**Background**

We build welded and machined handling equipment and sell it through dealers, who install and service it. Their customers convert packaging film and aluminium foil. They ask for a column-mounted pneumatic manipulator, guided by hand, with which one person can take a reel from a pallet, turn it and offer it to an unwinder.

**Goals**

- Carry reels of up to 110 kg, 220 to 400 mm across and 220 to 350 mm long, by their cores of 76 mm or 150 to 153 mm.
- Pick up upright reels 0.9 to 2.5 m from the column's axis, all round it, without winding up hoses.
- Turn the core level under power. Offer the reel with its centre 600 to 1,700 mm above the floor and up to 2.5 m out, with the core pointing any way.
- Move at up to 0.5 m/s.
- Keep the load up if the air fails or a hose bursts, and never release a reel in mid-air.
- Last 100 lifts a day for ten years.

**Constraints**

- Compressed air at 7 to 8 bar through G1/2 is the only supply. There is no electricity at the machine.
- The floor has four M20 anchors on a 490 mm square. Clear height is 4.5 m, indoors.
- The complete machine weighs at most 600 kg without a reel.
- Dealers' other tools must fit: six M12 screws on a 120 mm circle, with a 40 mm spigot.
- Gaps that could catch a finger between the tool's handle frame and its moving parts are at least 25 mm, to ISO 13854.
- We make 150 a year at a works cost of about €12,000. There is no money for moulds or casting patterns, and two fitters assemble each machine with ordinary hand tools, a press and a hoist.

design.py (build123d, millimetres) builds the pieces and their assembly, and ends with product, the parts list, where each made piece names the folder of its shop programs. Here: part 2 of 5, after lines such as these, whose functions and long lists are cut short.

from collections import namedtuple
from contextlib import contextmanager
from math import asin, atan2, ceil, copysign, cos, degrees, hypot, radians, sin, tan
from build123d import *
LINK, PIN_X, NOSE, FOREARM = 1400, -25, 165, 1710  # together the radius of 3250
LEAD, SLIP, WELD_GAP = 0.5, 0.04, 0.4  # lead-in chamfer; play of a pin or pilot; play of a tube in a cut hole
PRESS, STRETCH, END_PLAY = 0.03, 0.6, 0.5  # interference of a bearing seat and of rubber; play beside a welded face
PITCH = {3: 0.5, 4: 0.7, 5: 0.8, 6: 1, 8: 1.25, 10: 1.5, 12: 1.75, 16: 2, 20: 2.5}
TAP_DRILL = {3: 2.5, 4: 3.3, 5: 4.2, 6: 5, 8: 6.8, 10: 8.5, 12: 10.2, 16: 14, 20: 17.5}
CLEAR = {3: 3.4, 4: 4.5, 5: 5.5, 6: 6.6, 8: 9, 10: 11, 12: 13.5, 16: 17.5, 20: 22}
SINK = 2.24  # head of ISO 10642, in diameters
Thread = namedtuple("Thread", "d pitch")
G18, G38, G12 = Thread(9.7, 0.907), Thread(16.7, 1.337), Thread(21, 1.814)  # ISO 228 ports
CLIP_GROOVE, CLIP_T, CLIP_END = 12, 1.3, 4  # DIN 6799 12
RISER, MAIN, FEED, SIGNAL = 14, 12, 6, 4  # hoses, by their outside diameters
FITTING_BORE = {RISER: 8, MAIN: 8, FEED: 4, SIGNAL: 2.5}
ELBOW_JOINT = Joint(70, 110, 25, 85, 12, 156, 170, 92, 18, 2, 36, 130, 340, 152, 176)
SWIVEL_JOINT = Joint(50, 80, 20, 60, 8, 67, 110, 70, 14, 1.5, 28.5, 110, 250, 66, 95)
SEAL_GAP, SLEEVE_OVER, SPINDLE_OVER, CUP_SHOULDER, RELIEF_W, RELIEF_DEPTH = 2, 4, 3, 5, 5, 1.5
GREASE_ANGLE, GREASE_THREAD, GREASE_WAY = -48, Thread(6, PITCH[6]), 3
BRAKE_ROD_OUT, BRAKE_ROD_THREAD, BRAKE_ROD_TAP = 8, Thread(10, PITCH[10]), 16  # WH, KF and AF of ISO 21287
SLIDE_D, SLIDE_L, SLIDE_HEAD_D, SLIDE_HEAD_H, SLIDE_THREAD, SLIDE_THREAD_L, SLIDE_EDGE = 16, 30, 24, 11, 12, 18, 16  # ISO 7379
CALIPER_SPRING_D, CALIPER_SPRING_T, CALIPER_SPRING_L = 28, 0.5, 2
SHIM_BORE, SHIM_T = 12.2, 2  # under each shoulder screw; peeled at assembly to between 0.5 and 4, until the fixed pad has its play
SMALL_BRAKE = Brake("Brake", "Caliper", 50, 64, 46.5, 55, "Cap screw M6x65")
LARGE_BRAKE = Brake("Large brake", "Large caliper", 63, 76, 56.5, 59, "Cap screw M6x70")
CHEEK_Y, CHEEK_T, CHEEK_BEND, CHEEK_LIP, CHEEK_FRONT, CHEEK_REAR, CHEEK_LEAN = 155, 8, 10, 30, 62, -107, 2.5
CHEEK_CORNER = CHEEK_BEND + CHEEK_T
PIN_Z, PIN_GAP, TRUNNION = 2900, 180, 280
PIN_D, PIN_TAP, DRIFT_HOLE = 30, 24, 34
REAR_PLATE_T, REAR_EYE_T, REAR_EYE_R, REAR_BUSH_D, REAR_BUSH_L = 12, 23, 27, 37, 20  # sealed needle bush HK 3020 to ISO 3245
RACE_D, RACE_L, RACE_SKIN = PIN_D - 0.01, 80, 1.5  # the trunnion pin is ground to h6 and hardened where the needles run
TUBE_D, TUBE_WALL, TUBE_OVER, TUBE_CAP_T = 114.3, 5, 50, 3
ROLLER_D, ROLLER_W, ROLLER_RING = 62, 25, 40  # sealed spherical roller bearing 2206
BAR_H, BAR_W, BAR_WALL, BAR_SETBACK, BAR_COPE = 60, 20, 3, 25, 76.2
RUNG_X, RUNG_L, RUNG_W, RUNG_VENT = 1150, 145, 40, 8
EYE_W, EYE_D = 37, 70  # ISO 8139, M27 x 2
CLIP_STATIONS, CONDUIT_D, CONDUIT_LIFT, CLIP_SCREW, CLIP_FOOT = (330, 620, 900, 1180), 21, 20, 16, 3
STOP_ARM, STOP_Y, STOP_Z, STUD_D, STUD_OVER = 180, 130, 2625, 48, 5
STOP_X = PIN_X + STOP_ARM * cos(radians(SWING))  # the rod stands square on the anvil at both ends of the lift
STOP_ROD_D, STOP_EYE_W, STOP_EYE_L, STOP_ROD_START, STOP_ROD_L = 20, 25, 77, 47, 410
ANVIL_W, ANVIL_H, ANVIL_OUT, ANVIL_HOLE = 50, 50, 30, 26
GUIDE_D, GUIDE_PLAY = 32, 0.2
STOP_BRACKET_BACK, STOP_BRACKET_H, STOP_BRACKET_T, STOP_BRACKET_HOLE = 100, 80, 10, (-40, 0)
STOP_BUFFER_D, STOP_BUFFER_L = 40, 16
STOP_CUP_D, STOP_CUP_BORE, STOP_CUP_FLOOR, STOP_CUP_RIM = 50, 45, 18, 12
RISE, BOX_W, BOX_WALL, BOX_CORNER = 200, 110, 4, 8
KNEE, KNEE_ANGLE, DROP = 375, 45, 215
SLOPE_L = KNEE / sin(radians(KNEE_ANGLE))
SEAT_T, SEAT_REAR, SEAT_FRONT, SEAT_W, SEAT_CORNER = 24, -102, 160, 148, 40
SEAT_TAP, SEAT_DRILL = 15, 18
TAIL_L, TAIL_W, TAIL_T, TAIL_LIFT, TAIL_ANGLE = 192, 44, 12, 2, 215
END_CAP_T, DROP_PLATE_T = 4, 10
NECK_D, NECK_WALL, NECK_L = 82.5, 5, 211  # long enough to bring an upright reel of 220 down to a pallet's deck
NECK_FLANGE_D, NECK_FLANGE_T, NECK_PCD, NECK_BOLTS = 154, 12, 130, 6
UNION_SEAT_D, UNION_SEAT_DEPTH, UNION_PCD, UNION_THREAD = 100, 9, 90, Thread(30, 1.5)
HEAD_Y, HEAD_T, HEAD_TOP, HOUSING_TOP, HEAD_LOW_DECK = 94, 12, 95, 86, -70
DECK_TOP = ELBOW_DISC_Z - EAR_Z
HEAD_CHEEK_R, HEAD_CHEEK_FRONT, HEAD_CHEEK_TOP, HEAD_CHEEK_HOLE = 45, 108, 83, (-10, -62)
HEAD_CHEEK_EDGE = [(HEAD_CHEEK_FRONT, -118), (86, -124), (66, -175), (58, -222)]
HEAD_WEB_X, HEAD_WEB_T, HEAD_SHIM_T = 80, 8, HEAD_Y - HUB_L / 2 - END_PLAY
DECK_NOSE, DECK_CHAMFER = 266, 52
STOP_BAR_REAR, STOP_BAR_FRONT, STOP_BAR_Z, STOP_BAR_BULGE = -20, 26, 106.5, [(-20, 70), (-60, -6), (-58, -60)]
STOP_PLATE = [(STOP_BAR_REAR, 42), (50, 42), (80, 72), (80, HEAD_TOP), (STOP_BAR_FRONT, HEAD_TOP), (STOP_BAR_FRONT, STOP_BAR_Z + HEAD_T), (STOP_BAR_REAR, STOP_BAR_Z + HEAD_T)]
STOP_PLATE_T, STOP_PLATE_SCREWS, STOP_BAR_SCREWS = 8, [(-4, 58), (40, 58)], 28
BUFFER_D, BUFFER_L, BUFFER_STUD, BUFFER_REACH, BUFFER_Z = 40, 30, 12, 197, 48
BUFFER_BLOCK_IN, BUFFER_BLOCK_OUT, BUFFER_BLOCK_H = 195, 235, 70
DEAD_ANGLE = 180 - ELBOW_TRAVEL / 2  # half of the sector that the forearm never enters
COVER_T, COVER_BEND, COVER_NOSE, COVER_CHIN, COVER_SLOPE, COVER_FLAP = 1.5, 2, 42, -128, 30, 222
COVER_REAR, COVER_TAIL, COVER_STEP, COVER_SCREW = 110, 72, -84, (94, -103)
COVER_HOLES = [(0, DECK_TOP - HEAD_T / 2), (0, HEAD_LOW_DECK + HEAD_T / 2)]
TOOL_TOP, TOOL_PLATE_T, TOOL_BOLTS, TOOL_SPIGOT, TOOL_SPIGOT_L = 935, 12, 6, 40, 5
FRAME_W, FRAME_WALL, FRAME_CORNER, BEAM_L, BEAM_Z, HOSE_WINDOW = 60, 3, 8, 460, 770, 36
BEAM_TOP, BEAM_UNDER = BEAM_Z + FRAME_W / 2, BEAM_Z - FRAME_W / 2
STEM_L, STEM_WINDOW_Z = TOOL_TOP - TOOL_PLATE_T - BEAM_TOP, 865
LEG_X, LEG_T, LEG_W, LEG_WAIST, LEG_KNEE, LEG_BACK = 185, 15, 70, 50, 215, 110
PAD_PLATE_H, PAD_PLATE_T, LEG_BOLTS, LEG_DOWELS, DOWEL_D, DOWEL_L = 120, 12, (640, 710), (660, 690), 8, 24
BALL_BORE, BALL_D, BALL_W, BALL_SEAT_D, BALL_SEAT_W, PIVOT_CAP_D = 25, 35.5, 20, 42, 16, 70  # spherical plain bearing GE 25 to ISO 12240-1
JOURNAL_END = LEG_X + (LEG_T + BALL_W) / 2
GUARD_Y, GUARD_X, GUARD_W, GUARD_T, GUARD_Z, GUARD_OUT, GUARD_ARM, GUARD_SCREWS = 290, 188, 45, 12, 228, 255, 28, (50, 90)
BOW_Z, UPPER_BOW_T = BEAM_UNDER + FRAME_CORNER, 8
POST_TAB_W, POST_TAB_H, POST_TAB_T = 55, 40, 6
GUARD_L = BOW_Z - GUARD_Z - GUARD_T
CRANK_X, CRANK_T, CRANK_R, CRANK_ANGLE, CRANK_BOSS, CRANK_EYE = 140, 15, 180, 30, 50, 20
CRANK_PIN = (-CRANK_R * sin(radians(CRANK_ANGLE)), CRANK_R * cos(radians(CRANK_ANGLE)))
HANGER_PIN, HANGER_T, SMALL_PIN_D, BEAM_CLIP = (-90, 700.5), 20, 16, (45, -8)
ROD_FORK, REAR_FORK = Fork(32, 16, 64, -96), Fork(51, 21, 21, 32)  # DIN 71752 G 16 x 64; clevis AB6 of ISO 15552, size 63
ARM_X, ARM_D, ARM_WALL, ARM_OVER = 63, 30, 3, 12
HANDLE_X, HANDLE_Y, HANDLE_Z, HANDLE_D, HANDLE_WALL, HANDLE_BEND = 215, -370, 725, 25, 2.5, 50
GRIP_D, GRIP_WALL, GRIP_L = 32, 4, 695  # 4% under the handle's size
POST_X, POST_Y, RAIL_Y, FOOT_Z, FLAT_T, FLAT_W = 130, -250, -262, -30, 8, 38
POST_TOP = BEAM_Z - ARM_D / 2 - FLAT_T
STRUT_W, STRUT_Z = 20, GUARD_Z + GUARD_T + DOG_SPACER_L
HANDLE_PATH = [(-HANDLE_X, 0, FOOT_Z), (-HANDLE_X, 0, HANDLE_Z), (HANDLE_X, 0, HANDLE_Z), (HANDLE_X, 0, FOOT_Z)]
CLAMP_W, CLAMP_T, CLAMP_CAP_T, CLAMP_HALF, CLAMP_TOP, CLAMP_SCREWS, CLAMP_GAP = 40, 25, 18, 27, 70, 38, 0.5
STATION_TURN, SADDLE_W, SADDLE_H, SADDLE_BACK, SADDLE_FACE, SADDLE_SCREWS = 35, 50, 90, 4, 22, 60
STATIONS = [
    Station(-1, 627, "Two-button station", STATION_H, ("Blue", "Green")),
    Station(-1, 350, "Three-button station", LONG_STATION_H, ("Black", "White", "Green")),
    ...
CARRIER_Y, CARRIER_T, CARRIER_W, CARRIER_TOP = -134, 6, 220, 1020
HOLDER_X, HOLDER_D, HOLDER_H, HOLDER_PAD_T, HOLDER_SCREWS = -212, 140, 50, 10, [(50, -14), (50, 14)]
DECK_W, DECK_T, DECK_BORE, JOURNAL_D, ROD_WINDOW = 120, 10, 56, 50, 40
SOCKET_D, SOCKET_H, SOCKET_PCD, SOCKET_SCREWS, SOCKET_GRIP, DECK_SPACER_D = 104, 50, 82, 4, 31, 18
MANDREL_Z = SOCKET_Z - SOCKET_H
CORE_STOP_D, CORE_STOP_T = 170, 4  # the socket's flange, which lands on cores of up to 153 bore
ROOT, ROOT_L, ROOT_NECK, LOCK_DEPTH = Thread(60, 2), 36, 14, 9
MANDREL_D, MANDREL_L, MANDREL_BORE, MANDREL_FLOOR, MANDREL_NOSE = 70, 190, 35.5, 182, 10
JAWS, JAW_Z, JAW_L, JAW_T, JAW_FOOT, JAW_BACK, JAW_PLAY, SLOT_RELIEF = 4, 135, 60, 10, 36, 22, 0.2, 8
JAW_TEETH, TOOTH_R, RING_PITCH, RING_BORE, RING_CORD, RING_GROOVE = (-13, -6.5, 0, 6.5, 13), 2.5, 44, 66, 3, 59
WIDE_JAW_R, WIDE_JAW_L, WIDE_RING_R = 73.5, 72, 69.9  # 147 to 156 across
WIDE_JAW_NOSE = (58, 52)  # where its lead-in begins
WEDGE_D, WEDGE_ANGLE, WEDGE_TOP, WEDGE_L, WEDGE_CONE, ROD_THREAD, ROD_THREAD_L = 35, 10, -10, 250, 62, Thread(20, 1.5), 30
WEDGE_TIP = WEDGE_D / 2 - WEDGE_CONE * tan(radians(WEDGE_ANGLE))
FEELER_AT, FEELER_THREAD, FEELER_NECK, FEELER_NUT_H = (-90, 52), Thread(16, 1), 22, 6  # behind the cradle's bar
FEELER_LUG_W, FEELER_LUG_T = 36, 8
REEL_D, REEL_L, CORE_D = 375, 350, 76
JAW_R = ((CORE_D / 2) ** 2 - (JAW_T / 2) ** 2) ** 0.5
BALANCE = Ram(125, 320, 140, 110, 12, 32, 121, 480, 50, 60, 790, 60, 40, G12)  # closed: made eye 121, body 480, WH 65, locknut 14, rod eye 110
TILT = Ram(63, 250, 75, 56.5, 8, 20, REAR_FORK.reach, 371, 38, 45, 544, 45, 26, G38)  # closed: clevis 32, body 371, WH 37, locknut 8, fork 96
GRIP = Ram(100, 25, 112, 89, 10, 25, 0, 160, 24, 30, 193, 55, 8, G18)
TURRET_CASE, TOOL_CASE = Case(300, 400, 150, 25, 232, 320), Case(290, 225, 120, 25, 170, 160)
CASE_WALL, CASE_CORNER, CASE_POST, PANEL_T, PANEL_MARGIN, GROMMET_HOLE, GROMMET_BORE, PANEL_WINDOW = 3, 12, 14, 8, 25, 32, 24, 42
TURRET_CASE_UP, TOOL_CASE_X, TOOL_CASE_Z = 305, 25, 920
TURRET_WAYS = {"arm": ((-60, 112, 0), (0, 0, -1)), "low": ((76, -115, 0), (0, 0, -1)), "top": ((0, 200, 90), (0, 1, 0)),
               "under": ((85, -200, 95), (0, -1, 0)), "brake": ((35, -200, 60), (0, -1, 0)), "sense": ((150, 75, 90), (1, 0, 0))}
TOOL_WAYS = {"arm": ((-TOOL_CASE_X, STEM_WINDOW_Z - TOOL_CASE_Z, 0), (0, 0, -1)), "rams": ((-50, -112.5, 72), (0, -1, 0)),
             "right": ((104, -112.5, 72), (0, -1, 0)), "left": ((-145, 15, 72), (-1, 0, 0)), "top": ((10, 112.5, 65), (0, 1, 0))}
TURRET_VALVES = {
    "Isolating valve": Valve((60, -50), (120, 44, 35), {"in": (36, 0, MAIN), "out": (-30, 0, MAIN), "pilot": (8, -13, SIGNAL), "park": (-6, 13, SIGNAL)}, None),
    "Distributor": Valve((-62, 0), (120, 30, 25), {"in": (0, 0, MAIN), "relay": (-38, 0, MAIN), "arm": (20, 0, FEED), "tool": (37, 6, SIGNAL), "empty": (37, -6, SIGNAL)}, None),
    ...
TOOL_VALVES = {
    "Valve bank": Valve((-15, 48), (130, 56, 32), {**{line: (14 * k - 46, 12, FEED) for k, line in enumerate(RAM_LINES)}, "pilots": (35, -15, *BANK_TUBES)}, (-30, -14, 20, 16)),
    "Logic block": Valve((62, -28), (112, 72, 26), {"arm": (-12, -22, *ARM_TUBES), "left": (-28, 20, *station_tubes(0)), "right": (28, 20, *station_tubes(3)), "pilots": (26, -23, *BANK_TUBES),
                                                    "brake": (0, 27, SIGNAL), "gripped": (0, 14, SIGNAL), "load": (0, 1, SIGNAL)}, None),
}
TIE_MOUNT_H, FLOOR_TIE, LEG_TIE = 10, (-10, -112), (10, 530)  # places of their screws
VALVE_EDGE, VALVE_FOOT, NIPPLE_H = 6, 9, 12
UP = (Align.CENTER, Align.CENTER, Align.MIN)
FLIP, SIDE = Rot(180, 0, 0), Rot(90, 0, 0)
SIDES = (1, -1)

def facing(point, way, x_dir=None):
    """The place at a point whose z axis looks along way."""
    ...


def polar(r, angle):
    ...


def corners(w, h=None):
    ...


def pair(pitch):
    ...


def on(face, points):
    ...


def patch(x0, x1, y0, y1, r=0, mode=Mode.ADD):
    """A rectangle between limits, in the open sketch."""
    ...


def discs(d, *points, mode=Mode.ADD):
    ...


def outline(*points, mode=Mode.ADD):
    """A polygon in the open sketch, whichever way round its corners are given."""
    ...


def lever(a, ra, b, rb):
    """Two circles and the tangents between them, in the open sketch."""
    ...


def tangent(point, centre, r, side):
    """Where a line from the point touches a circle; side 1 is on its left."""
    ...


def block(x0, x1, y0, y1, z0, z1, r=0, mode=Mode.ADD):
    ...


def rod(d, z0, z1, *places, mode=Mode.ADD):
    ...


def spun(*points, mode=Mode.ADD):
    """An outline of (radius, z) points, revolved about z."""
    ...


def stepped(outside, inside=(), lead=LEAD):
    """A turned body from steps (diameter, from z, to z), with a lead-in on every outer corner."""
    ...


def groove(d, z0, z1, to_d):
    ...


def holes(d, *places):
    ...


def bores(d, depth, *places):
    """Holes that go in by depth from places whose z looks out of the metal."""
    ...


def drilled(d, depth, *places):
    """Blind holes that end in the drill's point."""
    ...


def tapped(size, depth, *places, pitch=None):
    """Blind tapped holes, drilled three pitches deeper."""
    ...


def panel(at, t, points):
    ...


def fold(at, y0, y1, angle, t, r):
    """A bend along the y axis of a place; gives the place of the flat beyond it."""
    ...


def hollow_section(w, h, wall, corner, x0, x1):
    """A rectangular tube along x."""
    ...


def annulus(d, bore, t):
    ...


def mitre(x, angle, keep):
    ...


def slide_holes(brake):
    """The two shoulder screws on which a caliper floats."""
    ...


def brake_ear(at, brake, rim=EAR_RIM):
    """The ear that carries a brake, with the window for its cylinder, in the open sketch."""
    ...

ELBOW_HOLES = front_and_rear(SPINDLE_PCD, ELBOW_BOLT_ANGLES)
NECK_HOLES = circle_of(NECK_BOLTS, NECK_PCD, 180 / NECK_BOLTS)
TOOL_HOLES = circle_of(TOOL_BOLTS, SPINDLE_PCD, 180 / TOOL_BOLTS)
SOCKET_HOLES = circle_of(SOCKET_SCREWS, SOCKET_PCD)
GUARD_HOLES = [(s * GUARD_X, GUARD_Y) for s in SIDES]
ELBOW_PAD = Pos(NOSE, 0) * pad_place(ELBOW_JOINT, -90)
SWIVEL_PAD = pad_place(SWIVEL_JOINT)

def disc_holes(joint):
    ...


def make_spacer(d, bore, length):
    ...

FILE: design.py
def make_link_bar():
    with BuildPart() as bar:
        hollow_section(BAR_W, BAR_H, BAR_WALL, 2 * BAR_WALL, BAR_SETBACK, LINK - BAR_SETBACK)
        holes(BAR_COPE, SIDE, Pos(LINK, 0) * SIDE)
        holes(RUNG_VENT, Pos(RUNG_X, 0) * SIDE)
        bores(3, 2 * BAR_WALL, *[(x + CLIP_SCREW, 0, BAR_H / 2) for x in CLIP_STATIONS])
    return bar.part


def make_link_rung():
    with BuildPart() as rung:
        hollow_section(RUNG_W, RUNG_W, BAR_WALL, 2 * BAR_WALL, -RUNG_L / 2, RUNG_L / 2)
        bores(5, 2 * BAR_WALL, Pos(0, 0, -RUNG_W / 2) * FLIP)  # vent
    return rung.part


def make_stop_stud():
    """Passes through both walls of the link; z = 0 on the link's centre line."""
    face = STOP_Y - STOP_EYE_W / 2
    with BuildPart() as stud:
        stepped([(STUD_D, -TUBE_D / 2 - STUD_OVER, face)], lead=1)
        tapped(STOP_ROD_D, 35, Pos(0, 0, face))
    return stud.part


def make_stop_anvil():
    with BuildPart() as anvil:
        block(CHEEK_FRONT + CHEEK_CORNER - STOP_X, ANVIL_OUT, -ANVIL_W / 2, ANVIL_W / 2, -ANVIL_H / 2, ANVIL_H / 2)
        holes(ANVIL_HOLE, (0, STOP_Y - CHEEK_Y + ANVIL_W / 2))
        holes(GUIDE_D, SIDE)
    return anvil.part


def make_stop_guide():
    """Turns in the anvil and steers the rod through it; z = 0 on the bracket's inner face."""
    clip = STOP_BRACKET_T + GUIDE_PLAY
    with BuildPart() as guide:
        stepped([(GUIDE_D - GUIDE_PLAY, -ANVIL_W, -END_PLAY), (SMALL_PIN_D, -END_PLAY, clip + CLIP_END)])
        groove(CLIP_GROOVE, clip, clip + CLIP_T + 0.05, SMALL_PIN_D + 1)
        holes(STOP_ROD_D + END_PLAY, Pos(0, 0, STOP_Y - CHEEK_Y) * SIDE)
    return guide.part


def make_buffer_cup():
    """Screws along the stop rod, turned by a pin spanner; z = 0 under the buffer."""
    pin_hole = facing((STOP_CUP_D / 2, 0, -STOP_CUP_FLOOR / 2), (1, 0, 0))
    with BuildPart() as cup:
        stepped([(STOP_CUP_D, -STOP_CUP_FLOOR, STOP_CUP_RIM)], [(STOP_CUP_BORE, 0, STOP_CUP_RIM)])
        Hole(STOP_ROD_D / 2)
        drilled(6, 7, pin_hole)
    return cup.part


# ================================================================ elbow head
def make_head_cheek():
    r = HEAD_CHEEK_R
    with BuildPart() as cheek:
        with BuildSketch():
            outline((-r, -PIN_GAP), (-r, -PIN_GAP / 3), (-r / 3, HEAD_CHEEK_TOP), (HEAD_CHEEK_FRONT, HEAD_CHEEK_TOP), *HEAD_CHEEK_EDGE, (0, -PIN_GAP - r))
            fillet([v for v in vertices() if v.X > 0 > v.Y], 10)
            discs(2 * r, (0, -PIN_GAP))
        extrude(amount=HEAD_T)
        holes(PIN_D, (0, 0), (0, -PIN_GAP))
        holes(8, *STOP_PLATE_SCREWS, HEAD_CHEEK_HOLE)
        holes(CLEAR[6], COVER_SCREW)
    return cheek.part


def make_head_web():
    with BuildPart() as web:
        block(-HEAD_Y, HEAD_Y, HEAD_LOW_DECK + HEAD_T, DECK_TOP - HEAD_T, 0, HEAD_WEB_T)
    return web.part


def make_head_deck(upper):
    """The two decks hold the elbow housing; the upper one has the brake's ear."""
    inner = HEAD_Y - 2 * COVER_T
    half = [(HEAD_WEB_X, HEAD_Y), (HEAD_CHEEK_FRONT, HEAD_Y), (HEAD_CHEEK_FRONT, inner), (DECK_NOSE - DECK_CHAMFER, inner), (DECK_NOSE, inner - DECK_CHAMFER)]
    with BuildPart() as deck:
        with BuildSketch():
            outline(*half, *[(x, -y) for x, y in half[::-1]])
            if upper:
                brake_ear(ELBOW_PAD, LARGE_BRAKE)
        extrude(amount=HEAD_T)
        holes(ELBOW_JOINT.body_d + WELD_GAP, (NOSE, 0))
        tapped(6, 12, facing((DECK_NOSE, 0, HEAD_T / 2), (1, 0, 0)))
        if upper:
            holes(SLIDE_THREAD, *on(ELBOW_PAD, slide_holes(LARGE_BRAKE)))
    return deck.part


STOP_BAR_HOLES = [((STOP_BAR_REAR + STOP_BAR_FRONT) / 2 + x, STOP_BAR_Z + HEAD_T / 2) for x, _ in pair(STOP_BAR_SCREWS)]
BUFFER_SEATS = [Rot(0, 0, -s * DEAD_ANGLE) * facing((BUFFER_REACH, s * (BOX_W / 2 + BUFFER_L), BUFFER_Z), (0, -s, 0)) for s in SIDES]


def make_stop_plate():
    with BuildPart() as plate:
        with BuildSketch():
            outline(*STOP_PLATE)
            fillet(vertices(), 6)
        extrude(amount=STOP_PLATE_T)
        holes(CLEAR[8], *STOP_PLATE_SCREWS)
        holes(CLEAR[6], *STOP_BAR_HOLES)
    return plate.part


def make_stop_bar():
    half = HEAD_Y + HEAD_T
    with BuildPart() as bar:
        with BuildSketch():
            outline((STOP_BAR_REAR, -half), (STOP_BAR_FRONT, -half), (STOP_BAR_FRONT, half), (STOP_BAR_REAR, half), *STOP_BAR_BULGE)
        extrude(amount=HEAD_T)
        tapped(6, 14, *[facing((x, s * half, HEAD_T / 2), (0, s, 0)) for x, _ in STOP_BAR_HOLES for s in SIDES])
    return bar.part


def make_buffer_block():
    """Mitred from flat bar; x runs out from the elbow's axis."""
    slant = radians(DEAD_ANGLE)
    flank = [(x, x * tan(slant) - (BOX_W / 2 + BUFFER_L) / cos(slant)) for x in (BUFFER_BLOCK_IN, BUFFER_BLOCK_OUT)]
    with BuildPart() as wedge:
        with BuildSketch():
            outline(*flank, *[(x, -y) for x, y in flank[::-1]])
        extrude(amount=BUFFER_BLOCK_H)
        tapped(8, BUFFER_STUD + 2, *BUFFER_SEATS)
    return wedge.part


def make_head_cover():
    """A nose with two facets and two sides, and a chin flap whose edges are welded to them; z runs back from the nose."""
    t, r = COVER_T, COVER_BEND
    corner, slope, front = t + r, tan(radians(COVER_SLOPE)), DECK_NOSE + COVER_T
    across = HEAD_Y - COVER_NOSE - corner
    facet, side_x = across / cos(radians(45)), front - corner - across
    chin, jaw = COVER_CHIN - corner, COVER_CHIN - corner - (across + 1) * slope
    rear, tail, ear = side_x - COVER_REAR, side_x - COVER_TAIL, DECK_TOP - HEAD_T - 1
    with BuildPart() as cover:
        panel(Pos(), t, [(-COVER_NOSE, COVER_CHIN), (COVER_NOSE, COVER_CHIN), (COVER_NOSE, HEAD_TOP), (-COVER_NOSE, HEAD_TOP)])
        for s in SIDES:
            top = ear if s > 0 else HEAD_TOP  # the far side passes under the brake's ear
            at = fold(Rot(0, 0, 90 - 90 * s) * Pos(COVER_NOSE, 0), s * COVER_CHIN, s * HEAD_TOP, 45, t, r)
            panel(at, t, [(0, s * chin), (facet, s * jaw), (facet, s * top), (facet - 6, s * top), (facet - 12, s * HEAD_TOP), (0, s * HEAD_TOP)])
            at = fold(at * Pos(facet, 0), s * jaw, s * top, 45, t, r)
            panel(at, t, [(x, s * y) for x, y in ((0, jaw), (tail, jaw - tail * slope), (tail, COVER_STEP), (rear, COVER_STEP), (rear, top), (0, top))])
            rod(8.7, 0, t, at * Pos(side_x - COVER_SCREW[0], s * COVER_SCREW[1]), mode=Mode.SUBTRACT)  # clinch nut M6
        root, wide = COVER_NOSE - 2, HEAD_Y - t - 0.5
        flare = across / cos(radians(COVER_SLOPE)) + corner
        at = fold(Pos(0, COVER_CHIN) * Rot(0, 0, -90), -root, root, 90 - COVER_SLOPE, t, r)
        panel(at, t, [(0, -root), (flare, -wide), (COVER_FLAP, -wide), (COVER_FLAP, wide), (flare, wide), (0, root)])
        rod(CLEAR[6], 0, t, *COVER_HOLES, mode=Mode.SUBTRACT)
    return cover.part


# ================================================================ forearm
def make_forearm_beam():
    with BuildPart() as beam:
        hollow_section(BOX_W, BOX_W, BOX_WALL, BOX_CORNER, -BOX_W / 2, FOREARM)
        mitre(FOREARM - KNEE, KNEE_ANGLE / 2, Keep.BOTTOM)
        bores(ROD_WINDOW, 2 * BOX_WALL, Pos(0, 0, -BOX_W / 2) * FLIP)  # hose way
    return beam.part


def make_forearm_slope():
    with BuildPart() as slope:
        hollow_section(BOX_W, BOX_W, BOX_WALL, BOX_CORNER, -BOX_W, SLOPE_L + BOX_W)
        mitre(0, -KNEE_ANGLE / 2, Keep.TOP)
        mitre(SLOPE_L, KNEE_ANGLE / 2, Keep.BOTTOM)
    return slope.part


def make_forearm_drop():
    with BuildPart() as drop:
        hollow_section(BOX_W, BOX_W, BOX_WALL, BOX_CORNER, -BOX_W, DROP)
        mitre(0, -KNEE_ANGLE / 2, Keep.TOP)
    return drop.part


def make_end_cap(w, wall, corner):
    """Closes a square tube, and leaves a step for the weld."""
    with BuildPart() as cap:
        with BuildSketch():
            RectangleRounded(w - wall, w - wall, corner - wall / 2)
        extrude(amount=END_CAP_T)
    return cap.part


def make_forearm_cap():
    return make_end_cap(BOX_W, BOX_WALL, BOX_CORNER)


def seat_outline(mode=Mode.ADD):
    patch(SEAT_REAR, SEAT_FRONT, -SEAT_W / 2, SEAT_W / 2, SEAT_CORNER, mode)


def make_forearm_seat():
    """Faced and tapped after welding. All its threads are blind, so no tool breaks into a seam."""
    with BuildPart() as seat:
        with BuildSketch():
            seat_outline()
        extrude(amount=SEAT_T)
        Hole(ROD_WINDOW / 2)
        for size, points in ((12, ELBOW_HOLES), (6, disc_holes(ELBOW_JOINT))):
            bores(size, SEAT_TAP, *on(FLIP, points))
            drilled(TAP_DRILL[size], SEAT_DRILL, *on(FLIP, points))
    return seat.part


def make_forearm_tail():
    with BuildPart() as tail:
        with BuildSketch():
            lever((0, 0), TAIL_W, polar(TAIL_L - TAIL_W / 2, TAIL_ANGLE), TAIL_W / 2)
            seat_outline(Mode.SUBTRACT)
        extrude(amount=TAIL_T)
    return tail.part


def make_drop_plate():
    with BuildPart() as plate:
        with BuildSketch():
            RectangleRounded(BOX_W - BOX_WALL, BOX_W - BOX_WALL, BOX_CORNER - BOX_WALL / 2)
        extrude(amount=DROP_PLATE_T)
        Hole(UNION_SEAT_D / 4)
    return plate.part


def make_neck():
    with BuildPart() as neck:
        annulus(NECK_D, NECK_D - 2 * NECK_WALL, NECK_L)
    return neck.part


def make_neck_flange():
    with BuildPart() as flange:
        annulus(NECK_FLANGE_D, SWIVEL_JOINT.seal_d, NECK_FLANGE_T)
        holes(CLEAR[10], *NECK_HOLES)
    return flange.part


# ================================================================ tool frame
def make_tool_plate():
    with BuildPart() as plate:
        with BuildSketch():
            Circle(NECK_FLANGE_D / 2)
            brake_ear(SWIVEL_PAD, SMALL_BRAKE)
        extrude(amount=TOOL_PLATE_T)
        Hole((TOOL_SPIGOT + WELD_GAP) / 2)
        holes(CLEAR[12], *TOOL_HOLES)
        holes(SLIDE_THREAD, *on(SWIVEL_PAD, slide_holes(SMALL_BRAKE)))
    return plate.part


def make_tool_stem():
    with BuildPart() as stem:
        hollow_section(FRAME_W, FRAME_W, FRAME_WALL, FRAME_CORNER, 0, STEM_L)
        bores(HOSE_WINDOW, 2 * FRAME_WALL, (STEM_WINDOW_Z - BEAM_TOP, 0, FRAME_W / 2))
    return stem.part


def make_tool_beam():
    with BuildPart() as beam:
        hollow_section(FRAME_W, FRAME_W, FRAME_WALL, FRAME_CORNER, -BEAM_L / 2, BEAM_L / 2)
        bores(3, 2 * FRAME_WALL, Pos(BEAM_CLIP[0], BEAM_CLIP[1] + CLIP_SCREW, -FRAME_W / 2) * FLIP)
    return beam.part


def make_holder_pad():
    flat = FRAME_W / 2 - FRAME_CORNER
    with BuildPart() as pad:
        block(-BEAM_L / 2 - HOLDER_X, HOLDER_D / 2 - 5, -flat, flat, 0, HOLDER_PAD_T, 5)
        holes(6, *HOLDER_SCREWS)
    return pad.part


def make_beam_cap():
    return make_end_cap(FRAME_W, FRAME_WALL, FRAME_CORNER)


def make_leg_pad():
    with BuildPart() as pad:
        with BuildSketch():
            patch(FRAME_CORNER - FRAME_W / 2, FRAME_W / 2 - FRAME_CORNER, BEAM_UNDER - PAD_PLATE_H, BEAM_UNDER)
            fillet(vertices().group_by(Axis.Y)[0], 10)
        extrude(amount=PAD_PLATE_T)
        holes(12, *[(0, z) for z in LEG_BOLTS])
        holes(DOWEL_D, *[(0, z) for z in LEG_DOWELS])
    return pad.part


def make_hanger():
    """Reaches forward from under the beam to a tilt cylinder's rear pin."""
    flat = FRAME_W / 2 - FRAME_CORNER
    y, z = HANGER_PIN
    with BuildPart() as hanger:
        with BuildSketch():
            outline((flat, BEAM_UNDER), (-FRAME_W, BEAM_UNDER), tangent((-FRAME_W, BEAM_UNDER), HANGER_PIN, CRANK_EYE, -1), (y, z - CRANK_EYE), (-flat, z - CRANK_EYE), (flat, z + CRANK_EYE))
            discs(2 * CRANK_EYE, HANGER_PIN)
        extrude(amount=HANGER_T)
        holes(SMALL_PIN_D, HANGER_PIN)
    return hanger.part


def make_leg():
    top, waist = BEAM_UNDER - 10, LEG_WAIST / 2
    with BuildPart() as leg:
        with BuildSketch():
            outline((-waist, 0), (waist, 0), (waist, LEG_KNEE - LEG_WAIST), (LEG_BACK, LEG_KNEE), (LEG_BACK, top), (-waist, top))
            fillet([v for v in vertices() if v.Y > 0], 12)
            Circle(LEG_W / 2)
        extrude(amount=LEG_T)
        Hole((BALL_SEAT_D - PRESS) / 2)
        holes(CLEAR[12], *[(0, z) for z in LEG_BOLTS])
        holes(DOWEL_D, *[(0, z) for z in LEG_DOWELS])
        holes(CLEAR[6], *[(y, GUARD_Z + GUARD_T / 2) for y in GUARD_SCREWS])
        holes(3, LEG_TIE)
    return leg.part


def make_guard_bow(lower):
    """The upper bow is welded to the beam, the lower one screwed between the legs."""
    with BuildPart() as bow:
        with BuildSketch():
            patch(-LEG_X, LEG_X, FRAME_W / 2, GUARD_Y)
            patch(-GUARD_OUT, GUARD_OUT, GUARD_Y - GUARD_W / 2, GUARD_Y + GUARD_W / 2, 10)
            patch(GUARD_ARM - LEG_X, LEG_X - GUARD_ARM, 0, GUARD_Y - GUARD_W / 2, 20, Mode.SUBTRACT)
        extrude(amount=GUARD_T if lower else UPPER_BOW_T)
        holes(CLEAR[12], *GUARD_HOLES)
        if lower:
            holes(8, (0, GUARD_Y))
            tapped(6, 14, *[facing((s * LEG_X, y, GUARD_T / 2), (s, 0, 0)) for s in SIDES for y in GUARD_SCREWS])
    return bow.part


def make_post_tab():
    """Stands on the lower bow's rear edge and keeps a guard post from turning on its screws."""
    with BuildPart() as tab:
        with BuildSketch():
            patch(-POST_TAB_W / 2, POST_TAB_W / 2, 0, POST_TAB_H)
            fillet(vertices().group_by(Axis.Y)[-1], 6)
        extrude(amount=POST_TAB_T)
    return tab.part


def make_guard_post():
    """Slotted aluminium profile 45 x 45, slot 10, tapped M12 in its core."""
    half = GUARD_W / 2
    with BuildPart() as post:
        with BuildSketch():
            RectangleRounded(GUARD_W, GUARD_W, 3)
            with PolarLocations(0, 4):
                outline((half, -5), (half, 5), (16.5, 5), (16.5, 10), (14, 10), (10, 6), (10, -6), (14, -10), (16.5, -10), (16.5, -5), mode=Mode.SUBTRACT)
            Circle(TAP_DRILL[12] / 2, mode=Mode.SUBTRACT)
        extrude(amount=GUARD_L)
        bores(12, 28, Pos(0, 0, GUARD_L), FLIP)
    return post.part


def make_handle_arm():
    with BuildPart() as arm:
        annulus(ARM_D, ARM_D - 2 * ARM_WALL, ARM_OVER - HANDLE_Y - FRAME_W / 2)
    return arm.part


def make_box_carrier():
    screws = on(Pos(TOOL_CASE_X, TOOL_CASE_Z), corners(TOOL_CASE.screws_x, TOOL_CASE.screws_y))
    with BuildPart() as carrier:
        with BuildSketch():
            patch(TOOL_CASE_X - CARRIER_W / 2 - 10, TOOL_CASE_X + CARRIER_W / 2, BEAM_Z, CARRIER_TOP, 8)
            patch(TOOL_CASE_X - 60, TOOL_CASE_X + 60, BEAM_TOP + 30, CARRIER_TOP - 40, 15, Mode.SUBTRACT)
            discs(ARM_D, (ARM_X, BEAM_Z), (-ARM_X, BEAM_Z), mode=Mode.SUBTRACT)
        extrude(amount=CARRIER_T)
        holes(6, *screws)
    return carrier.part


def make_post_bar():
    with BuildPart() as bar:
        with BuildSketch():
            SlotCenterToCenter(2 * POST_X, FLAT_W)
        extrude(amount=FLAT_T)
    return bar.part

def make_station_post(side):
    with BuildPart() as post:
        annulus(HANDLE_D, HANDLE_D - 2 * HANDLE_WALL, POST_TOP - FOOT_Z)
        holes(CLEAR[5], *[Pos(0, 0, station.z - FOOT_Z + s * SADDLE_SCREWS / 2) * SIDE for station in STATIONS if station.side == side for s in SIDES])
    return post.part


def make_post_strut():
    """A tee: its bar lies between the posts, its stem reaches back to the lower bow."""
    with BuildPart() as strut:
        with BuildSketch():
            patch(-POST_X, POST_X, POST_Y - STRUT_W / 2, POST_Y + STRUT_W / 2)
            patch(-STRUT_W / 2, STRUT_W / 2, POST_Y, GUARD_Y + STRUT_W)
            fillet([v for v in vertices() if abs(v.X) < STRUT_W], 8)
            discs(HANDLE_D, (POST_X, POST_Y), (-POST_X, POST_Y), mode=Mode.SUBTRACT)
        extrude(amount=FLAT_T)
        holes(CLEAR[8], (0, GUARD_Y))
    return strut.part


def make_handle_foot():
    ends = [(s * HANDLE_X, HANDLE_Y) for s in SIDES]
    with BuildPart() as foot:
        with BuildSketch():
            patch(-POST_X, POST_X, RAIL_Y - FLAT_W / 2, RAIL_Y + FLAT_W / 2)
            for s, end in zip(SIDES, ends):
                lever((s * POST_X, POST_Y), FLAT_W / 2, end, GRIP_D / 2)
        extrude(amount=FLAT_T)
        holes(CLEAR[8], *ends)
    return foot.part


def make_handle():
    with BuildPart() as handle:
        with BuildLine():
            FilletPolyline(*HANDLE_PATH, radius=HANDLE_BEND)
        with BuildSketch(Plane(origin=(-HANDLE_X, 0, FOOT_Z))):
            Circle(HANDLE_D / 2)
            Circle(HANDLE_D / 2 - HANDLE_WALL, mode=Mode.SUBTRACT)
        sweep()
    return handle.part


def make_handle_grip():
    with BuildPart() as grip:
        annulus(GRIP_D, GRIP_D - 2 * GRIP_WALL, GRIP_L)
    return grip.part


CLAMP_HOLES = [(0, s * CLAMP_SCREWS / 2) for s in SIDES]


def make_handle_clamp():
    """Sits on an arm, and takes the handle in a half-round seat along x."""
    with BuildPart() as clamp:
        block(-CLAMP_W / 2, CLAMP_W / 2, -CLAMP_HALF, CLAMP_TOP, -CLAMP_T, -CLAMP_GAP)
        holes(HANDLE_D, Rot(0, 90, 0))
        holes(ARM_D + 0.5, (0, BEAM_Z - HANDLE_Z))
        tapped(6, 15, *on(Pos(0, 0, -CLAMP_GAP), CLAMP_HOLES))
        bores(8, CLAMP_TOP - BEAM_Z + HANDLE_Z, facing((0, CLAMP_TOP, -CLAMP_T / 2), (0, 1, 0)))
    return clamp.part


def make_clamp_cap():
    with BuildPart() as cap:
        block(-CLAMP_W / 4, CLAMP_W / 4, -CLAMP_HALF, CLAMP_HALF, CLAMP_GAP, CLAMP_CAP_T)
        holes(HANDLE_D, Rot(0, 90, 0))
        holes(CLEAR[6], *CLAMP_HOLES)
    return cap.part


SADDLE_HOLES = [(0, s * SADDLE_SCREWS / 2) for s in SIDES]


def make_saddle():
    with BuildPart() as saddle:
        with BuildSketch(Plane.XZ):
            patch(-SADDLE_W / 2, SADDLE_W / 2, SADDLE_BACK, SADDLE_FACE)
            chamfer(vertices().group_by(Axis.Y)[0], 8)
            Circle(HANDLE_D / 2, mode=Mode.SUBTRACT)
        extrude(amount=SADDLE_H / 2, both=True)
        holes(CLEAR[5], *SADDLE_HOLES)
    return saddle.part


def valve_holes(valve):
    return on(Pos(*valve.at), pair(valve.size[0] - 2 * VALVE_EDGE))


def make_valve_panel(case, valves, ways):
    with BuildPart() as plate:
        with BuildSketch():
            RectangleRounded(case.w - 2 * PANEL_MARGIN, case.h - 2 * PANEL_MARGIN + 10, 8)
        extrude(amount=PANEL_T)
        holes(CLEAR[6], *corners(case.screws_x, case.screws_y))
        holes(5, *[at for valve in valves.values() for at in valve_holes(valve)])
        holes(PANEL_WINDOW, *[at for at, way in ways.values() if way[2]])
    return plate.part


def make_turret_panel():
    return make_valve_panel(TURRET_CASE, TURRET_VALVES, TURRET_WAYS)


def make_tool_panel():
    return make_valve_panel(TOOL_CASE, TOOL_VALVES, TOOL_WAYS)


# ================================================================ cradle and mandrel
def make_cradle_bar():
    with BuildPart() as bar:
        hollow_section(FRAME_W, FRAME_W, FRAME_WALL, FRAME_CORNER, CRANK_T / 2 - CRANK_X, CRANK_X - CRANK_T / 2)
        Hole(ROD_WINDOW / 2)
    return bar.part


def make_crank():
    with BuildPart() as crank:
        with BuildSketch():
            lever((0, 0), CRANK_BOSS, CRANK_PIN, CRANK_EYE)
        extrude(amount=CRANK_T)
        Hole((BALL_BORE + WELD_GAP) / 2)
        holes(SMALL_PIN_D, CRANK_PIN)
    return crank.part


def make_journal():
    end = JOURNAL_END - CRANK_X - CRANK_T / 2
    with BuildPart() as journal:
        stepped([(BALL_BORE, -CRANK_T, 0), (JOURNAL_D, 0, end - BALL_W), (BALL_BORE - SLIP, end - BALL_W, end)])
        tapped(10, PIN_TAP, Pos(0, 0, end))
    return journal.part


def make_clevis_pin(fork):
    grip = fork.width + 0.4
    with BuildPart() as pin:
        stepped([(SMALL_PIN_D + 6, 0, 5), (SMALL_PIN_D - SLIP, -grip - CLIP_END, 0)])
        groove(CLIP_GROOVE, -grip - CLIP_T - 0.05, -grip, SMALL_PIN_D + 1)
    return pin.part


def make_cradle_deck():
    """One above the bar for the grip cylinder, one below for the socket."""
    with BuildPart() as deck:
        with BuildSketch():
            RectangleRounded(DECK_W, DECK_W, 14)
        extrude(amount=DECK_T)
        Hole(DECK_BORE / 2)
        holes(CLEAR[10], *corners(GRIP.ties))
        holes(8, *SOCKET_HOLES)
    return deck.part


def make_feeler_lug():
    """Welded under the cradle's bar; the origin is on the feeler's axis."""
    with BuildPart() as lug:
        with BuildSketch():
            patch(-FEELER_LUG_W / 2, FEELER_LUG_W / 2, -FEELER_AT[1], 0)
            Circle(FEELER_LUG_W / 2)
        extrude(amount=FEELER_LUG_T)
        Hole((FEELER_THREAD.d + END_PLAY) / 2)
    return lug.part


def make_deck_spacer():
    """Faced to suit the welded decks."""
    return make_spacer(DECK_SPACER_D, CLEAR[10], FRAME_W)


def root_seat(d, h, *flanges):
    """A round block with the thread for a mandrel's root in its top."""
    stepped([(d, 0, h), *flanges], [(ROD_WINDOW, 0, h), (ROOT.d - ROOT.pitch, h - ROOT_L - RELIEF_W - 1, h), (ROOT.d, h - ROOT_L - 1, h)])
    groove(ROOT.d + 1, h - ROOT_L - RELIEF_W, h - ROOT_L, ROD_WINDOW)


def lock_place(r):
    """On the socket's radial screw, which keeps the mandrel from unscrewing."""
    return Rot(0, 0, 45) * facing((r, 0, SOCKET_H - LOCK_DEPTH), (1, 0, 0))


def make_mandrel_socket():
    with BuildPart() as socket:
        root_seat(SOCKET_D, SOCKET_H, (CORE_STOP_D, SOCKET_H - CORE_STOP_T, SOCKET_H))
        with Locations(*on(Pos(0, 0, SOCKET_H), SOCKET_HOLES)):
            CounterBoreHole(CLEAR[8] / 2, 7, SOCKET_H - SOCKET_GRIP)
        bores(8, SOCKET_D / 2, lock_place(SOCKET_D / 2))
    return socket.part


def make_mandrel_holder():
    with BuildPart() as holder:
        root_seat(HOLDER_D, HOLDER_H)
        holes(CLEAR[6], *HOLDER_SCREWS)
    return holder.part


def make_mandrel():
    """z runs from its shoulder to its nose."""
    slot = (JAW_T + JAW_PLAY, JAW_L + JAW_PLAY)
    with BuildPart() as mandrel:
        stepped([(ROOT.d, -ROOT_L, 0), (MANDREL_D, 0, MANDREL_L)], [(MANDREL_BORE, -ROOT_L, MANDREL_FLOOR)])
        spun((MANDREL_D / 2, MANDREL_L - MANDREL_NOSE), (MANDREL_D / 2, MANDREL_L), (MANDREL_D / 2 - MANDREL_NOSE, MANDREL_L), mode=Mode.SUBTRACT)
        groove(ROOT.d - 2 * RELIEF_DEPTH, -ROOT_NECK, 0, ROOT.d + 1)  # the locking screw bears here
        for z, _ in pair(RING_PITCH):
            groove(RING_GROOVE, JAW_Z + z - TOOTH_R, JAW_Z + z + TOOTH_R, MANDREL_D + 1)
        for k in range(JAWS):
            with BuildSketch(Plane(Rot(0, 0, 360 * k / JAWS) * Pos(0, 0, JAW_Z) * SIDE)):
                Rectangle(*slot)
                discs(SLOT_RELIEF, *corners(slot[0], slot[1] - SLOT_RELIEF))  # corner reliefs
            extrude(amount=MANDREL_D, mode=Mode.SUBTRACT)
    return mandrel.part


def cone_r(z):
    """Radius of the wedge at a distance from the mandrel's shoulder, with the core gripped."""
    return WEDGE_D / 2 - (z - MANDREL_Z + WEDGE_TOP - WEDGE_L + WEDGE_CONE) * tan(radians(WEDGE_ANGLE))


def make_wedge():
    r = WEDGE_D / 2
    with BuildPart() as wedge:
        spun((0, 0), (r - 1, 0), (r, -1), (r, WEDGE_CONE - WEDGE_L), (WEDGE_TIP, -WEDGE_L), (0, -WEDGE_L))
        tapped(ROD_THREAD.d, ROD_THREAD_L + 4, Pos(), pitch=ROD_THREAD.pitch)
    return wedge.part


def serrate(face):
    """Teeth, and two grooves for the return rings, in a jaw's sketch."""
    discs(2 * TOOTH_R, *[(face + 1, y) for y in JAW_TEETH], mode=Mode.SUBTRACT)
    with Locations(*[(face, y) for y, _ in pair(RING_PITCH)]):
        SlotOverall(2 * (JAW_R - ((RING_BORE / 2) ** 2 - (JAW_T / 2) ** 2) ** 0.5), 2 * TOOTH_R, mode=Mode.SUBTRACT)


def make_jaw():
    end, foot = JAW_L / 2, JAW_FOOT / 2
    with BuildPart() as jaw:
        with BuildSketch():
            outline((JAW_R, -end), (JAW_R, end), (JAW_BACK, end), (cone_r(JAW_Z + foot), foot), (cone_r(JAW_Z - foot), -foot), (JAW_BACK, -end))
            serrate(JAW_R)
        extrude(amount=JAW_T)
    return jaw.part


def make_wide_jaw():
    """For cores of 150 and of 6 inches; parked, its shoulders lie on the mandrel."""
    end, foot, r, back = JAW_L / 2, JAW_FOOT / 2, MANDREL_D / 2, (CORE_D - MANDREL_D) / 2
    with BuildPart() as jaw:
        with BuildSketch():
            outline((WIDE_JAW_R, -end), (WIDE_JAW_R, end), WIDE_JAW_NOSE, (r, WIDE_JAW_NOSE[1]), (r, end), (JAW_BACK - back, end),
                    (cone_r(JAW_Z + foot) - back, foot), (cone_r(JAW_Z - foot) - back, -foot),
                    (JAW_BACK - back, -end), (r, -end), (r, end - WIDE_JAW_L), (r + JAW_T, end - WIDE_JAW_L))
            discs(2 * TOOTH_R, (r - TOOTH_R, -end), (r - TOOTH_R, end), mode=Mode.SUBTRACT)  # corner reliefs
            serrate(WIDE_JAW_R)
        extrude(amount=JAW_T)
    return jaw.part


# ================================================================ standard parts
# Cap screws are of class 12.9, hexagon bolts and rods 8.8; all that go into metal take threadlocker, and pipe threads a sealant that locks them
SOCKET_HEAD = {3: (5.5, 2.5), 4: (7, 3), 5: (8.5, 4), 6: (10, 5), 8: (13, 6), 10: (16, 8), 12: (18, 10), 16: (24, 14), 20: (30, 17)}  # head, key
HEXAGON = {8: (13, 5.3, 6.8), 12: (18, 7.5, 10.8), 20: (30, 12.5, 18)}  # flats, head, nut
WASHER = {6: (6.4, 12, 1.6), 8: (8.4, 16, 1.6), 12: (13, 24, 2.5), 20: (21, 37, 3)}


def hexagon(flats, z0, z1, *points, mode=Mode.ADD):
    with BuildSketch(Plane.XY.offset(z0)) as plan, Locations(*(points or [(0, 0)])):
        RegularPolygon(flats / 2, 6, major_radius=False)
    extrude(plan.sketch, z1 - z0, mode=mode)


def shank(d, length):
    return [(d / 2, 0.6 - length), (d / 2 - 0.6, -length), (0, -length)]


def make_cap_screw(d, length):
    head, key = SOCKET_HEAD[d]
    with BuildPart() as screw:
        spun((0, d), (head / 2 - d / 12, d), (head / 2, 0.9 * d), (head / 2, 0), (d / 2, 0), *shank(d, length))
        hexagon(key, 0.45 * d, d, mode=Mode.SUBTRACT)
    return screw.part


def make_flat_screw(d, length):
    with BuildPart() as screw:
        spun((0, 0), (SINK * d / 2, 0), (d / 2, (1 - SINK) * d / 2), *shank(d, length))
        hexagon(round(0.62 * d), -0.44 * d, 0, mode=Mode.SUBTRACT)
    return screw.part


def make_button_screw(d, length):
    with BuildPart() as screw:
        with BuildSketch(Plane.XZ):
            with BuildLine():
                Polyline((0.875 * d, 0.08 * d), (0.875 * d, 0), (d / 2, 0), *shank(d, length), (0, 0.55 * d), (0.4 * d, 0.55 * d))
                RadiusArc((0.4 * d, 0.55 * d), (0.875 * d, 0.08 * d), d)
            make_face()
        revolve(axis=Axis.Z)
        hexagon(round(0.62 * d), 0.22 * d, d, mode=Mode.SUBTRACT)
    return screw.part


def make_hex_bolt(d, length):
    with BuildPart() as bolt:
        spun((0, 0), (d / 2, 0), *shank(d, length))
        hexagon(HEXAGON[d][0], 0, HEXAGON[d][1])
    return bolt.part


def make_stud(d, length, key=0):
    with BuildPart() as stud:
        spun((0, 0), (d / 2, 0), *shank(d, length))
        if key:
            hexagon(key, -key, 0, mode=Mode.SUBTRACT)
    return stud.part


def make_nut(d):
    with BuildPart() as nut:
        hexagon(HEXAGON[d][0], 0, HEXAGON[d][2])
        Hole(d / 2)
    return nut.part


def make_washer(d):
    bore, outside, t = WASHER[d]
    with BuildPart() as washer:
        annulus(outside, bore, t)
    return washer.part


def make_e_clip():
    with BuildPart() as clip:
        with BuildSketch():
            Circle(11.5)
            Circle(CLIP_GROOVE / 2, mode=Mode.SUBTRACT)
            patch(0, 12, -5.2, 5.2, mode=Mode.SUBTRACT)
        extrude(amount=CLIP_T)
    return clip.part


def make_clinch_nut():
    with BuildPart() as nut:
        stepped([(11, 0, 4), (8.7, -0.9, 0)], [(6, -0.9, 4)], 0)
    return nut.part


def race(joint, gap):
    """The line between the rollers and the cup."""
    mean, rise = (joint.bore + joint.outer) / 4 + 1 + gap, joint.width / 8
    return [(mean + rise, 0), (mean - rise, -joint.width)]


def make_bearing_cone(joint):
    r = joint.bore / 2
    with BuildPart() as cone:
        spun((r, -1), (r + 1, 0), *race(joint, 0), (r, -joint.width))
    return cone.part


def make_bearing_cup(joint):
    r = joint.outer / 2
    with BuildPart() as cup:
        spun((r, 0), *race(joint, 0.03), (r - 1, -joint.width), (r, 1 - joint.width))
    return cup.part


def make_lip_seal(joint):
    r, lip, w = joint.outer / 2, joint.seal_d / 2, joint.seal_w
    with BuildPart() as seal:
        spun((r, 0), (lip + 1, 0), (lip, -w / 2), (lip, 2 - w), (lip + 3, 2 - w), (lip + 3, -2.5), (r - 2.5, -2.5), (r - 2.5, -w), (r, -w))
    return seal.part


def make_locknut(joint):
    with BuildPart() as nut:
        stepped([(joint.nut_d, 0, joint.nut_w)], [(joint.bore, 0, joint.nut_w)])
        with PolarLocations(joint.nut_d / 2, 4):
            Box(6, 8, joint.nut_w, align=UP, mode=Mode.SUBTRACT)
    return nut.part


def make_roller_inner():
    with BuildPart() as ring:
        stepped([(ROLLER_RING, 0, ROLLER_W), (ROLLER_RING + 6, 4, ROLLER_W - 4)], [(PIN_D, 0, ROLLER_W)], 0)
    return ring.part


def make_roller_outer():
    with BuildPart() as ring:
        stepped([(ROLLER_D, 0, ROLLER_W)], [(ROLLER_RING + 0.06, 0, ROLLER_W), (ROLLER_RING + 6.06, 3.97, ROLLER_W - 3.97)])
    return ring.part


def make_tilt_ball():
    with BuildPart() as ball:
        Sphere(BALL_D / 2)
        Cylinder(BALL_D, BALL_W, mode=Mode.INTERSECT)
        Hole(BALL_BORE / 2)
    return ball.part


def make_tilt_ball_seat():
    with BuildPart() as seat:
        stepped([(BALL_SEAT_D, -BALL_SEAT_W / 2, BALL_SEAT_W / 2)])
        Sphere(BALL_D / 2 + 0.03, mode=Mode.SUBTRACT)
    return seat.part


def make_rear_bush():
    return make_spacer(REAR_BUSH_D + PRESS, RACE_D + SLIP, REAR_BUSH_L)


def make_dowel():
    with BuildPart() as dowel:
        stepped([(DOWEL_D, 0, DOWEL_L)], lead=0.8)
    return dowel.part


def make_shoulder_screw():
    with BuildPart() as screw:
        stepped([(SLIDE_HEAD_D, 0, SLIDE_HEAD_H), (SLIDE_D - SLIP, -SLIDE_L, 0), (SLIDE_THREAD, -SLIDE_L - SLIDE_THREAD_L, 0)])
        hexagon(8, SLIDE_HEAD_H / 2, SLIDE_HEAD_H, mode=Mode.SUBTRACT)
    return screw.part


def make_caliper_spring():
    r, t, crown = CALIPER_SPRING_D / 2, CALIPER_SPRING_T, CALIPER_SPRING_L + 0.2
    with BuildPart() as spring:
        with BuildSketch(Plane.XZ):
            with BuildLine():
                for z in (0, t):
                    ThreePointArc((-r, z), (0, crown - t + z), (r, z))
                for s in SIDES:
                    Line((s * r, 0), (s * r, t))
            make_face()
        extrude(amount=r, both=True)
        rod(CALIPER_SPRING_D - 0.1, -1, crown + 1, mode=Mode.INTERSECT)
        Hole((SLIDE_D + END_PLAY) / 2)
    return spring.part


def make_caliper_shim():
    with BuildPart() as shim:
        annulus(CALIPER_SPRING_D, SHIM_BORE, SHIM_T)
    return shim.part


def make_grease_nipple():
    with BuildPart() as nipple:
        rod(GREASE_THREAD.d, -5.5, 0)
        hexagon(7, 0, 3)
        spun((0, 3), (3, 3), (2.2, 5), (3.25, 7), (2.2, 9.5), (0, 9.5))
    return nipple.part


def make_rod_end():
    with BuildPart() as end:
        rod(50, -9, 9, SIDE)
        rod(27, -STOP_EYE_W / 2, STOP_EYE_W / 2, SIDE)
        stepped([(22, 19, 32), (27.5, 27, STOP_EYE_L), (34, STOP_EYE_L - 10, STOP_EYE_L)], [(STOP_ROD_D, STOP_ROD_START - 3, STOP_EYE_L)])
        holes(STOP_ROD_D + SLIP, SIDE)
    return end.part


def make_stop_buffer():
    with BuildPart() as buffer:
        stepped([(STOP_BUFFER_D, 0, STOP_BUFFER_L)], [(STOP_ROD_D - STRETCH, 0, STOP_BUFFER_L)], 1)
    return buffer.part


def make_elbow_buffer():
    with BuildPart() as buffer:
        stepped([(BUFFER_D, 0, BUFFER_L), (8, -BUFFER_STUD, 0)], lead=1)
    return buffer.part


def make_tube_plug():
    with BuildPart() as plug:
        stepped([(ARM_D, 0, 4), (ARM_D - 2 * ARM_WALL + STRETCH, -12, 0)], [(18, -12, 0)])
    return plug.part


def make_tube_insert():
    with BuildPart() as insert:
        stepped([(HANDLE_D - 2 * HANDLE_WALL, -20, 0)], [(8, -20, 0)])
    return insert.part


def make_grommet():
    with BuildPart() as grommet:
        stepped([(GROMMET_HOLE + 6, 0, 2), (GROMMET_HOLE, -CASE_WALL, 0), (GROMMET_HOLE + 2, -CASE_WALL - 2, -CASE_WALL)], [(GROMMET_BORE, -CASE_WALL - 2, 2)])
    return grommet.part


def make_conduit_clip():
    """The conduit runs along x; the screw stands beside the ring."""
    with BuildPart() as clip:
        block(-8, CLIP_SCREW + 8, -8, 8, 0, CLIP_FOOT, 3)
        block(-6, 6, -6, 6, 0, CONDUIT_LIFT)
        rod(CONDUIT_D + 6, -7, 7, Pos(0, 0, CONDUIT_LIFT) * Rot(0, 90, 0))
        holes(CONDUIT_D, Pos(0, 0, CONDUIT_LIFT) * Rot(0, 90, 0))
        holes(CLEAR[3], (CLIP_SCREW, 0))
    return clip.part


def make_tie_mount():
    """The hose runs along x over the bridge; the screw stands beside it."""
    with BuildPart() as mount:
        block(-8, CLIP_SCREW + 8, -6, 6, 0, CLIP_FOOT, 3)
        block(-8, 8, -3, 3, 0, TIE_MOUNT_H)
        block(-4, 4, -4, 4, CLIP_FOOT, TIE_MOUNT_H - 2, mode=Mode.SUBTRACT)
        holes(CLEAR[3], (CLIP_SCREW, 0))
    return mount.part


# ================================================================ pneumatic units
REAR_SCREWS = on(Pos(0, 0, BALANCE.start) * FLIP, corners(BALANCE.ties))


def ram_port(ram, front):
    """A cylinder's port, on its +x face; x looks toward the rear pin."""
    return facing((ram.square / 2, 0, ram.start + (ram.length - ram.cap / 2 if front else ram.cap / 2)), (1, 0, 0), (0, 0, -1))


def chamber(ram):
    """Where the piston's room begins and ends."""
    end = ram.start + ram.length - ram.cap
    return end - ram.stroke - ram.piston, end


def make_barrel(ram):
    """Barrel, ported end caps, tie rods and rear mounting."""
    half, front, (z0, z1) = ram.square / 2, ram.start + ram.length, chamber(ram)
    with BuildPart() as barrel:
        for z in (ram.start, front - ram.cap):
            block(-half, half, -half, half, z, z + ram.cap, ram.tie_d)
        rod(ram.bore + 7, ram.start, front)
        rod(ram.boss_d, front, front + ram.boss_l)
        rod(ram.tie_d, ram.start, front, *corners(ram.ties))
        if ram is GRIP:
            bores(ram.tie_d, ram.cap - 2, *on(Pos(0, 0, front), corners(ram.ties)))
            hexagon(1.5 * ram.tie_d, -6, 0, *corners(ram.ties))
        else:
            hexagon(1.5 * ram.tie_d, front, front + ram.tie_d, *corners(ram.ties))
        if ram is BALANCE:
            bores(ram.tie_d, 20, *REAR_SCREWS)
        if ram is TILT:
            clevis(REAR_FORK)
        rod(ram.bore, z0, z1, mode=Mode.SUBTRACT)
        rod(ram.rod_d + 8, ram.start + ram.cap / 2 - 4, front - ram.cap / 2 + 4, mode=Mode.SUBTRACT)
        rod(ram.rod_d + 0.06, z1, front + ram.boss_l, mode=Mode.SUBTRACT)
        bores(ram.port.d, 12, ram_port(ram, True), ram_port(ram, False))
        bores(6, half, ram_port(ram, True), ram_port(ram, False))
    return barrel.part


def clevis(fork):
    """A fork about a pin along y at the origin, with its root at z = reach."""
    half, r = fork.width / 2, SMALL_PIN_D
    block(-r, r, -half, half, 0, fork.reach)
    rod(2 * r, -half, half, SIDE)
    block(-r, r, -fork.slot / 2, fork.slot / 2, -fork.throat, fork.throat, mode=Mode.SUBTRACT)
    holes(SMALL_PIN_D, SIDE)


def make_piston_rod(ram):
    """Piston, rod and rod end; z = 0 at the pin, or at the shoulder of a bare rod."""
    back = chamber(ram)[0] - ram.closed
    with BuildPart() as piston:
        stepped([(ram.bore - 0.06, back, back + ram.piston), (ram.rod_d, back, 0 if ram is GRIP else -70)])
        if ram is BALANCE:
            rod(EYE_D, -EYE_W / 2, EYE_W / 2, SIDE)
            rod(EYE_W - 1, -100, -20)
            hexagon(EYE_W - 1, -124, -90)
            holes(PIN_D, SIDE)
        elif ram is TILT:
            clevis(ROD_FORK)
            hexagon(24, ROD_FORK.reach - 8, ROD_FORK.reach)
        else:
            rod(ROD_THREAD.d, 0, ROD_THREAD_L)
    return piston.part


def brake_port(brake):
    return facing((0, brake.square / 2, 44), (0, 1, 0), (-1, 0, 0))


def make_brake_barrel(brake):
    half = brake.square / 2
    with BuildPart() as barrel:
        block(-half, half, -half, half, 0, brake.height, 7)
        rod(brake.bore, 12, 38, mode=Mode.SUBTRACT)
        rod(16.06, 0, 47, mode=Mode.SUBTRACT)
        holes(CLEAR[6], *corners(brake.ties))
        bores(G18.d, 12, brake_port(brake))
        bores(4, half, brake_port(brake))
    return barrel.part


def make_brake_piston(brake):
    with BuildPart() as piston:
        stepped([(brake.bore - 0.06, 22, 38), (16, -BRAKE_ROD_OUT, 22)], [(BRAKE_ROD_THREAD.d, -BRAKE_ROD_OUT, BRAKE_ROD_TAP - BRAKE_ROD_OUT)])
    return piston.part


def elbow_mouth(port):
    """Where the hose leaves an elbow fitting."""
    return facing((port.d / 2 + 14, 0, port.d / 2 + 5), (1, 0, 0))


def make_elbow(port, hose, knob=0):
    """A push-in elbow; with a knob, a flow regulator or a quick exhaust."""
    mouth = elbow_mouth(port)
    with BuildPart() as elbow:
        rod(port.d, -8, 0)
        hexagon(port.d + 3, 0, 4)
        rod(hose + 8, 0, mouth.position.Z + hose / 2 + 4)
        rod(hose + 5, -mouth.position.X, 0, mouth)
        if knob:
            rod(hose + 4, 0, mouth.position.Z + knob)
        rod(FITTING_BORE[hose] + 0.5, -8, mouth.position.Z + 1, mode=Mode.SUBTRACT)
        bores(FITTING_BORE[hose], mouth.position.X, mouth)
    return elbow.part


CHECK_PILOT, CHECK_TAP = Pos(0, 0, 34), Pos(13, 0, 26)


def make_grip_regulator():
    """Its check is opened by air from the tap on the other one's inlet."""
    with BuildPart() as valve:
        add(make_elbow(G18, FEED, 16))
        rod(SIGNAL + 5, -13, 0, CHECK_PILOT, CHECK_TAP)
        bores(FITTING_BORE[SIGNAL], 8, CHECK_PILOT)
        bores(FITTING_BORE[SIGNAL], 16, CHECK_TAP)
    return valve.part


BLOCKING_INLET, BLOCKING_PILOT = facing((34, 0, 17), (1, 0, 0)), facing((34, 17, 17), (1, 0, 0))
GAUGE_PORT, GAUGE_THREAD = facing((22, -17, 17), (1, 0, 0), (0, -1, 0)), Thread(5, PITCH[5])  # on the cylinder's side of the seat; x looks away from the inlet
BLEED_L = 16


def make_blocking_valve():
    """Its hollow screw holds it on the cylinder's port, so no hose lies between it and the piston."""
    with BuildPart() as valve:
        rod(G12.d, -8, 0)
        block(-20, 22, -25, 25, 0, 31, 3)
        hexagon(24, 31, 36)
        rod(MAIN + 5, -14, 0, BLOCKING_INLET)
        rod(SIGNAL + 5, -14, 0, BLOCKING_PILOT)
        rod(MAIN, -8, 24, mode=Mode.SUBTRACT)
        bores(FITTING_BORE[MAIN], BLOCKING_INLET.position.X, BLOCKING_INLET)
        bores(FITTING_BORE[SIGNAL], 14, BLOCKING_PILOT)
        x, y, z = GAUGE_PORT.position
        bores(GAUGE_THREAD.d, 7, GAUGE_PORT)
        bores(3, x + 2, GAUGE_PORT)
        bores(FITTING_BORE[SIGNAL], -y, facing((0, y, z), (0, -1, 0)))
    return valve.part


def make_bleed_valve():
    """A hollow screw holds it on a gauge port, so its knob can face aside; the screw's head takes the tap or the plug."""
    knob = facing((14, 0, 4.5), (1, 0, 0))
    with BuildPart() as valve:
        rod(GAUGE_THREAD.d, -5, 0)
        rod(10, 0, 9)
        hexagon(8, 9, BLEED_L)
        rod(5, -12, 0, knob)
        rod(7, -4, 0, knob)
        Hole(1)
        bores(GAUGE_THREAD.d, 6, Pos(0, 0, BLEED_L))
    return valve.part
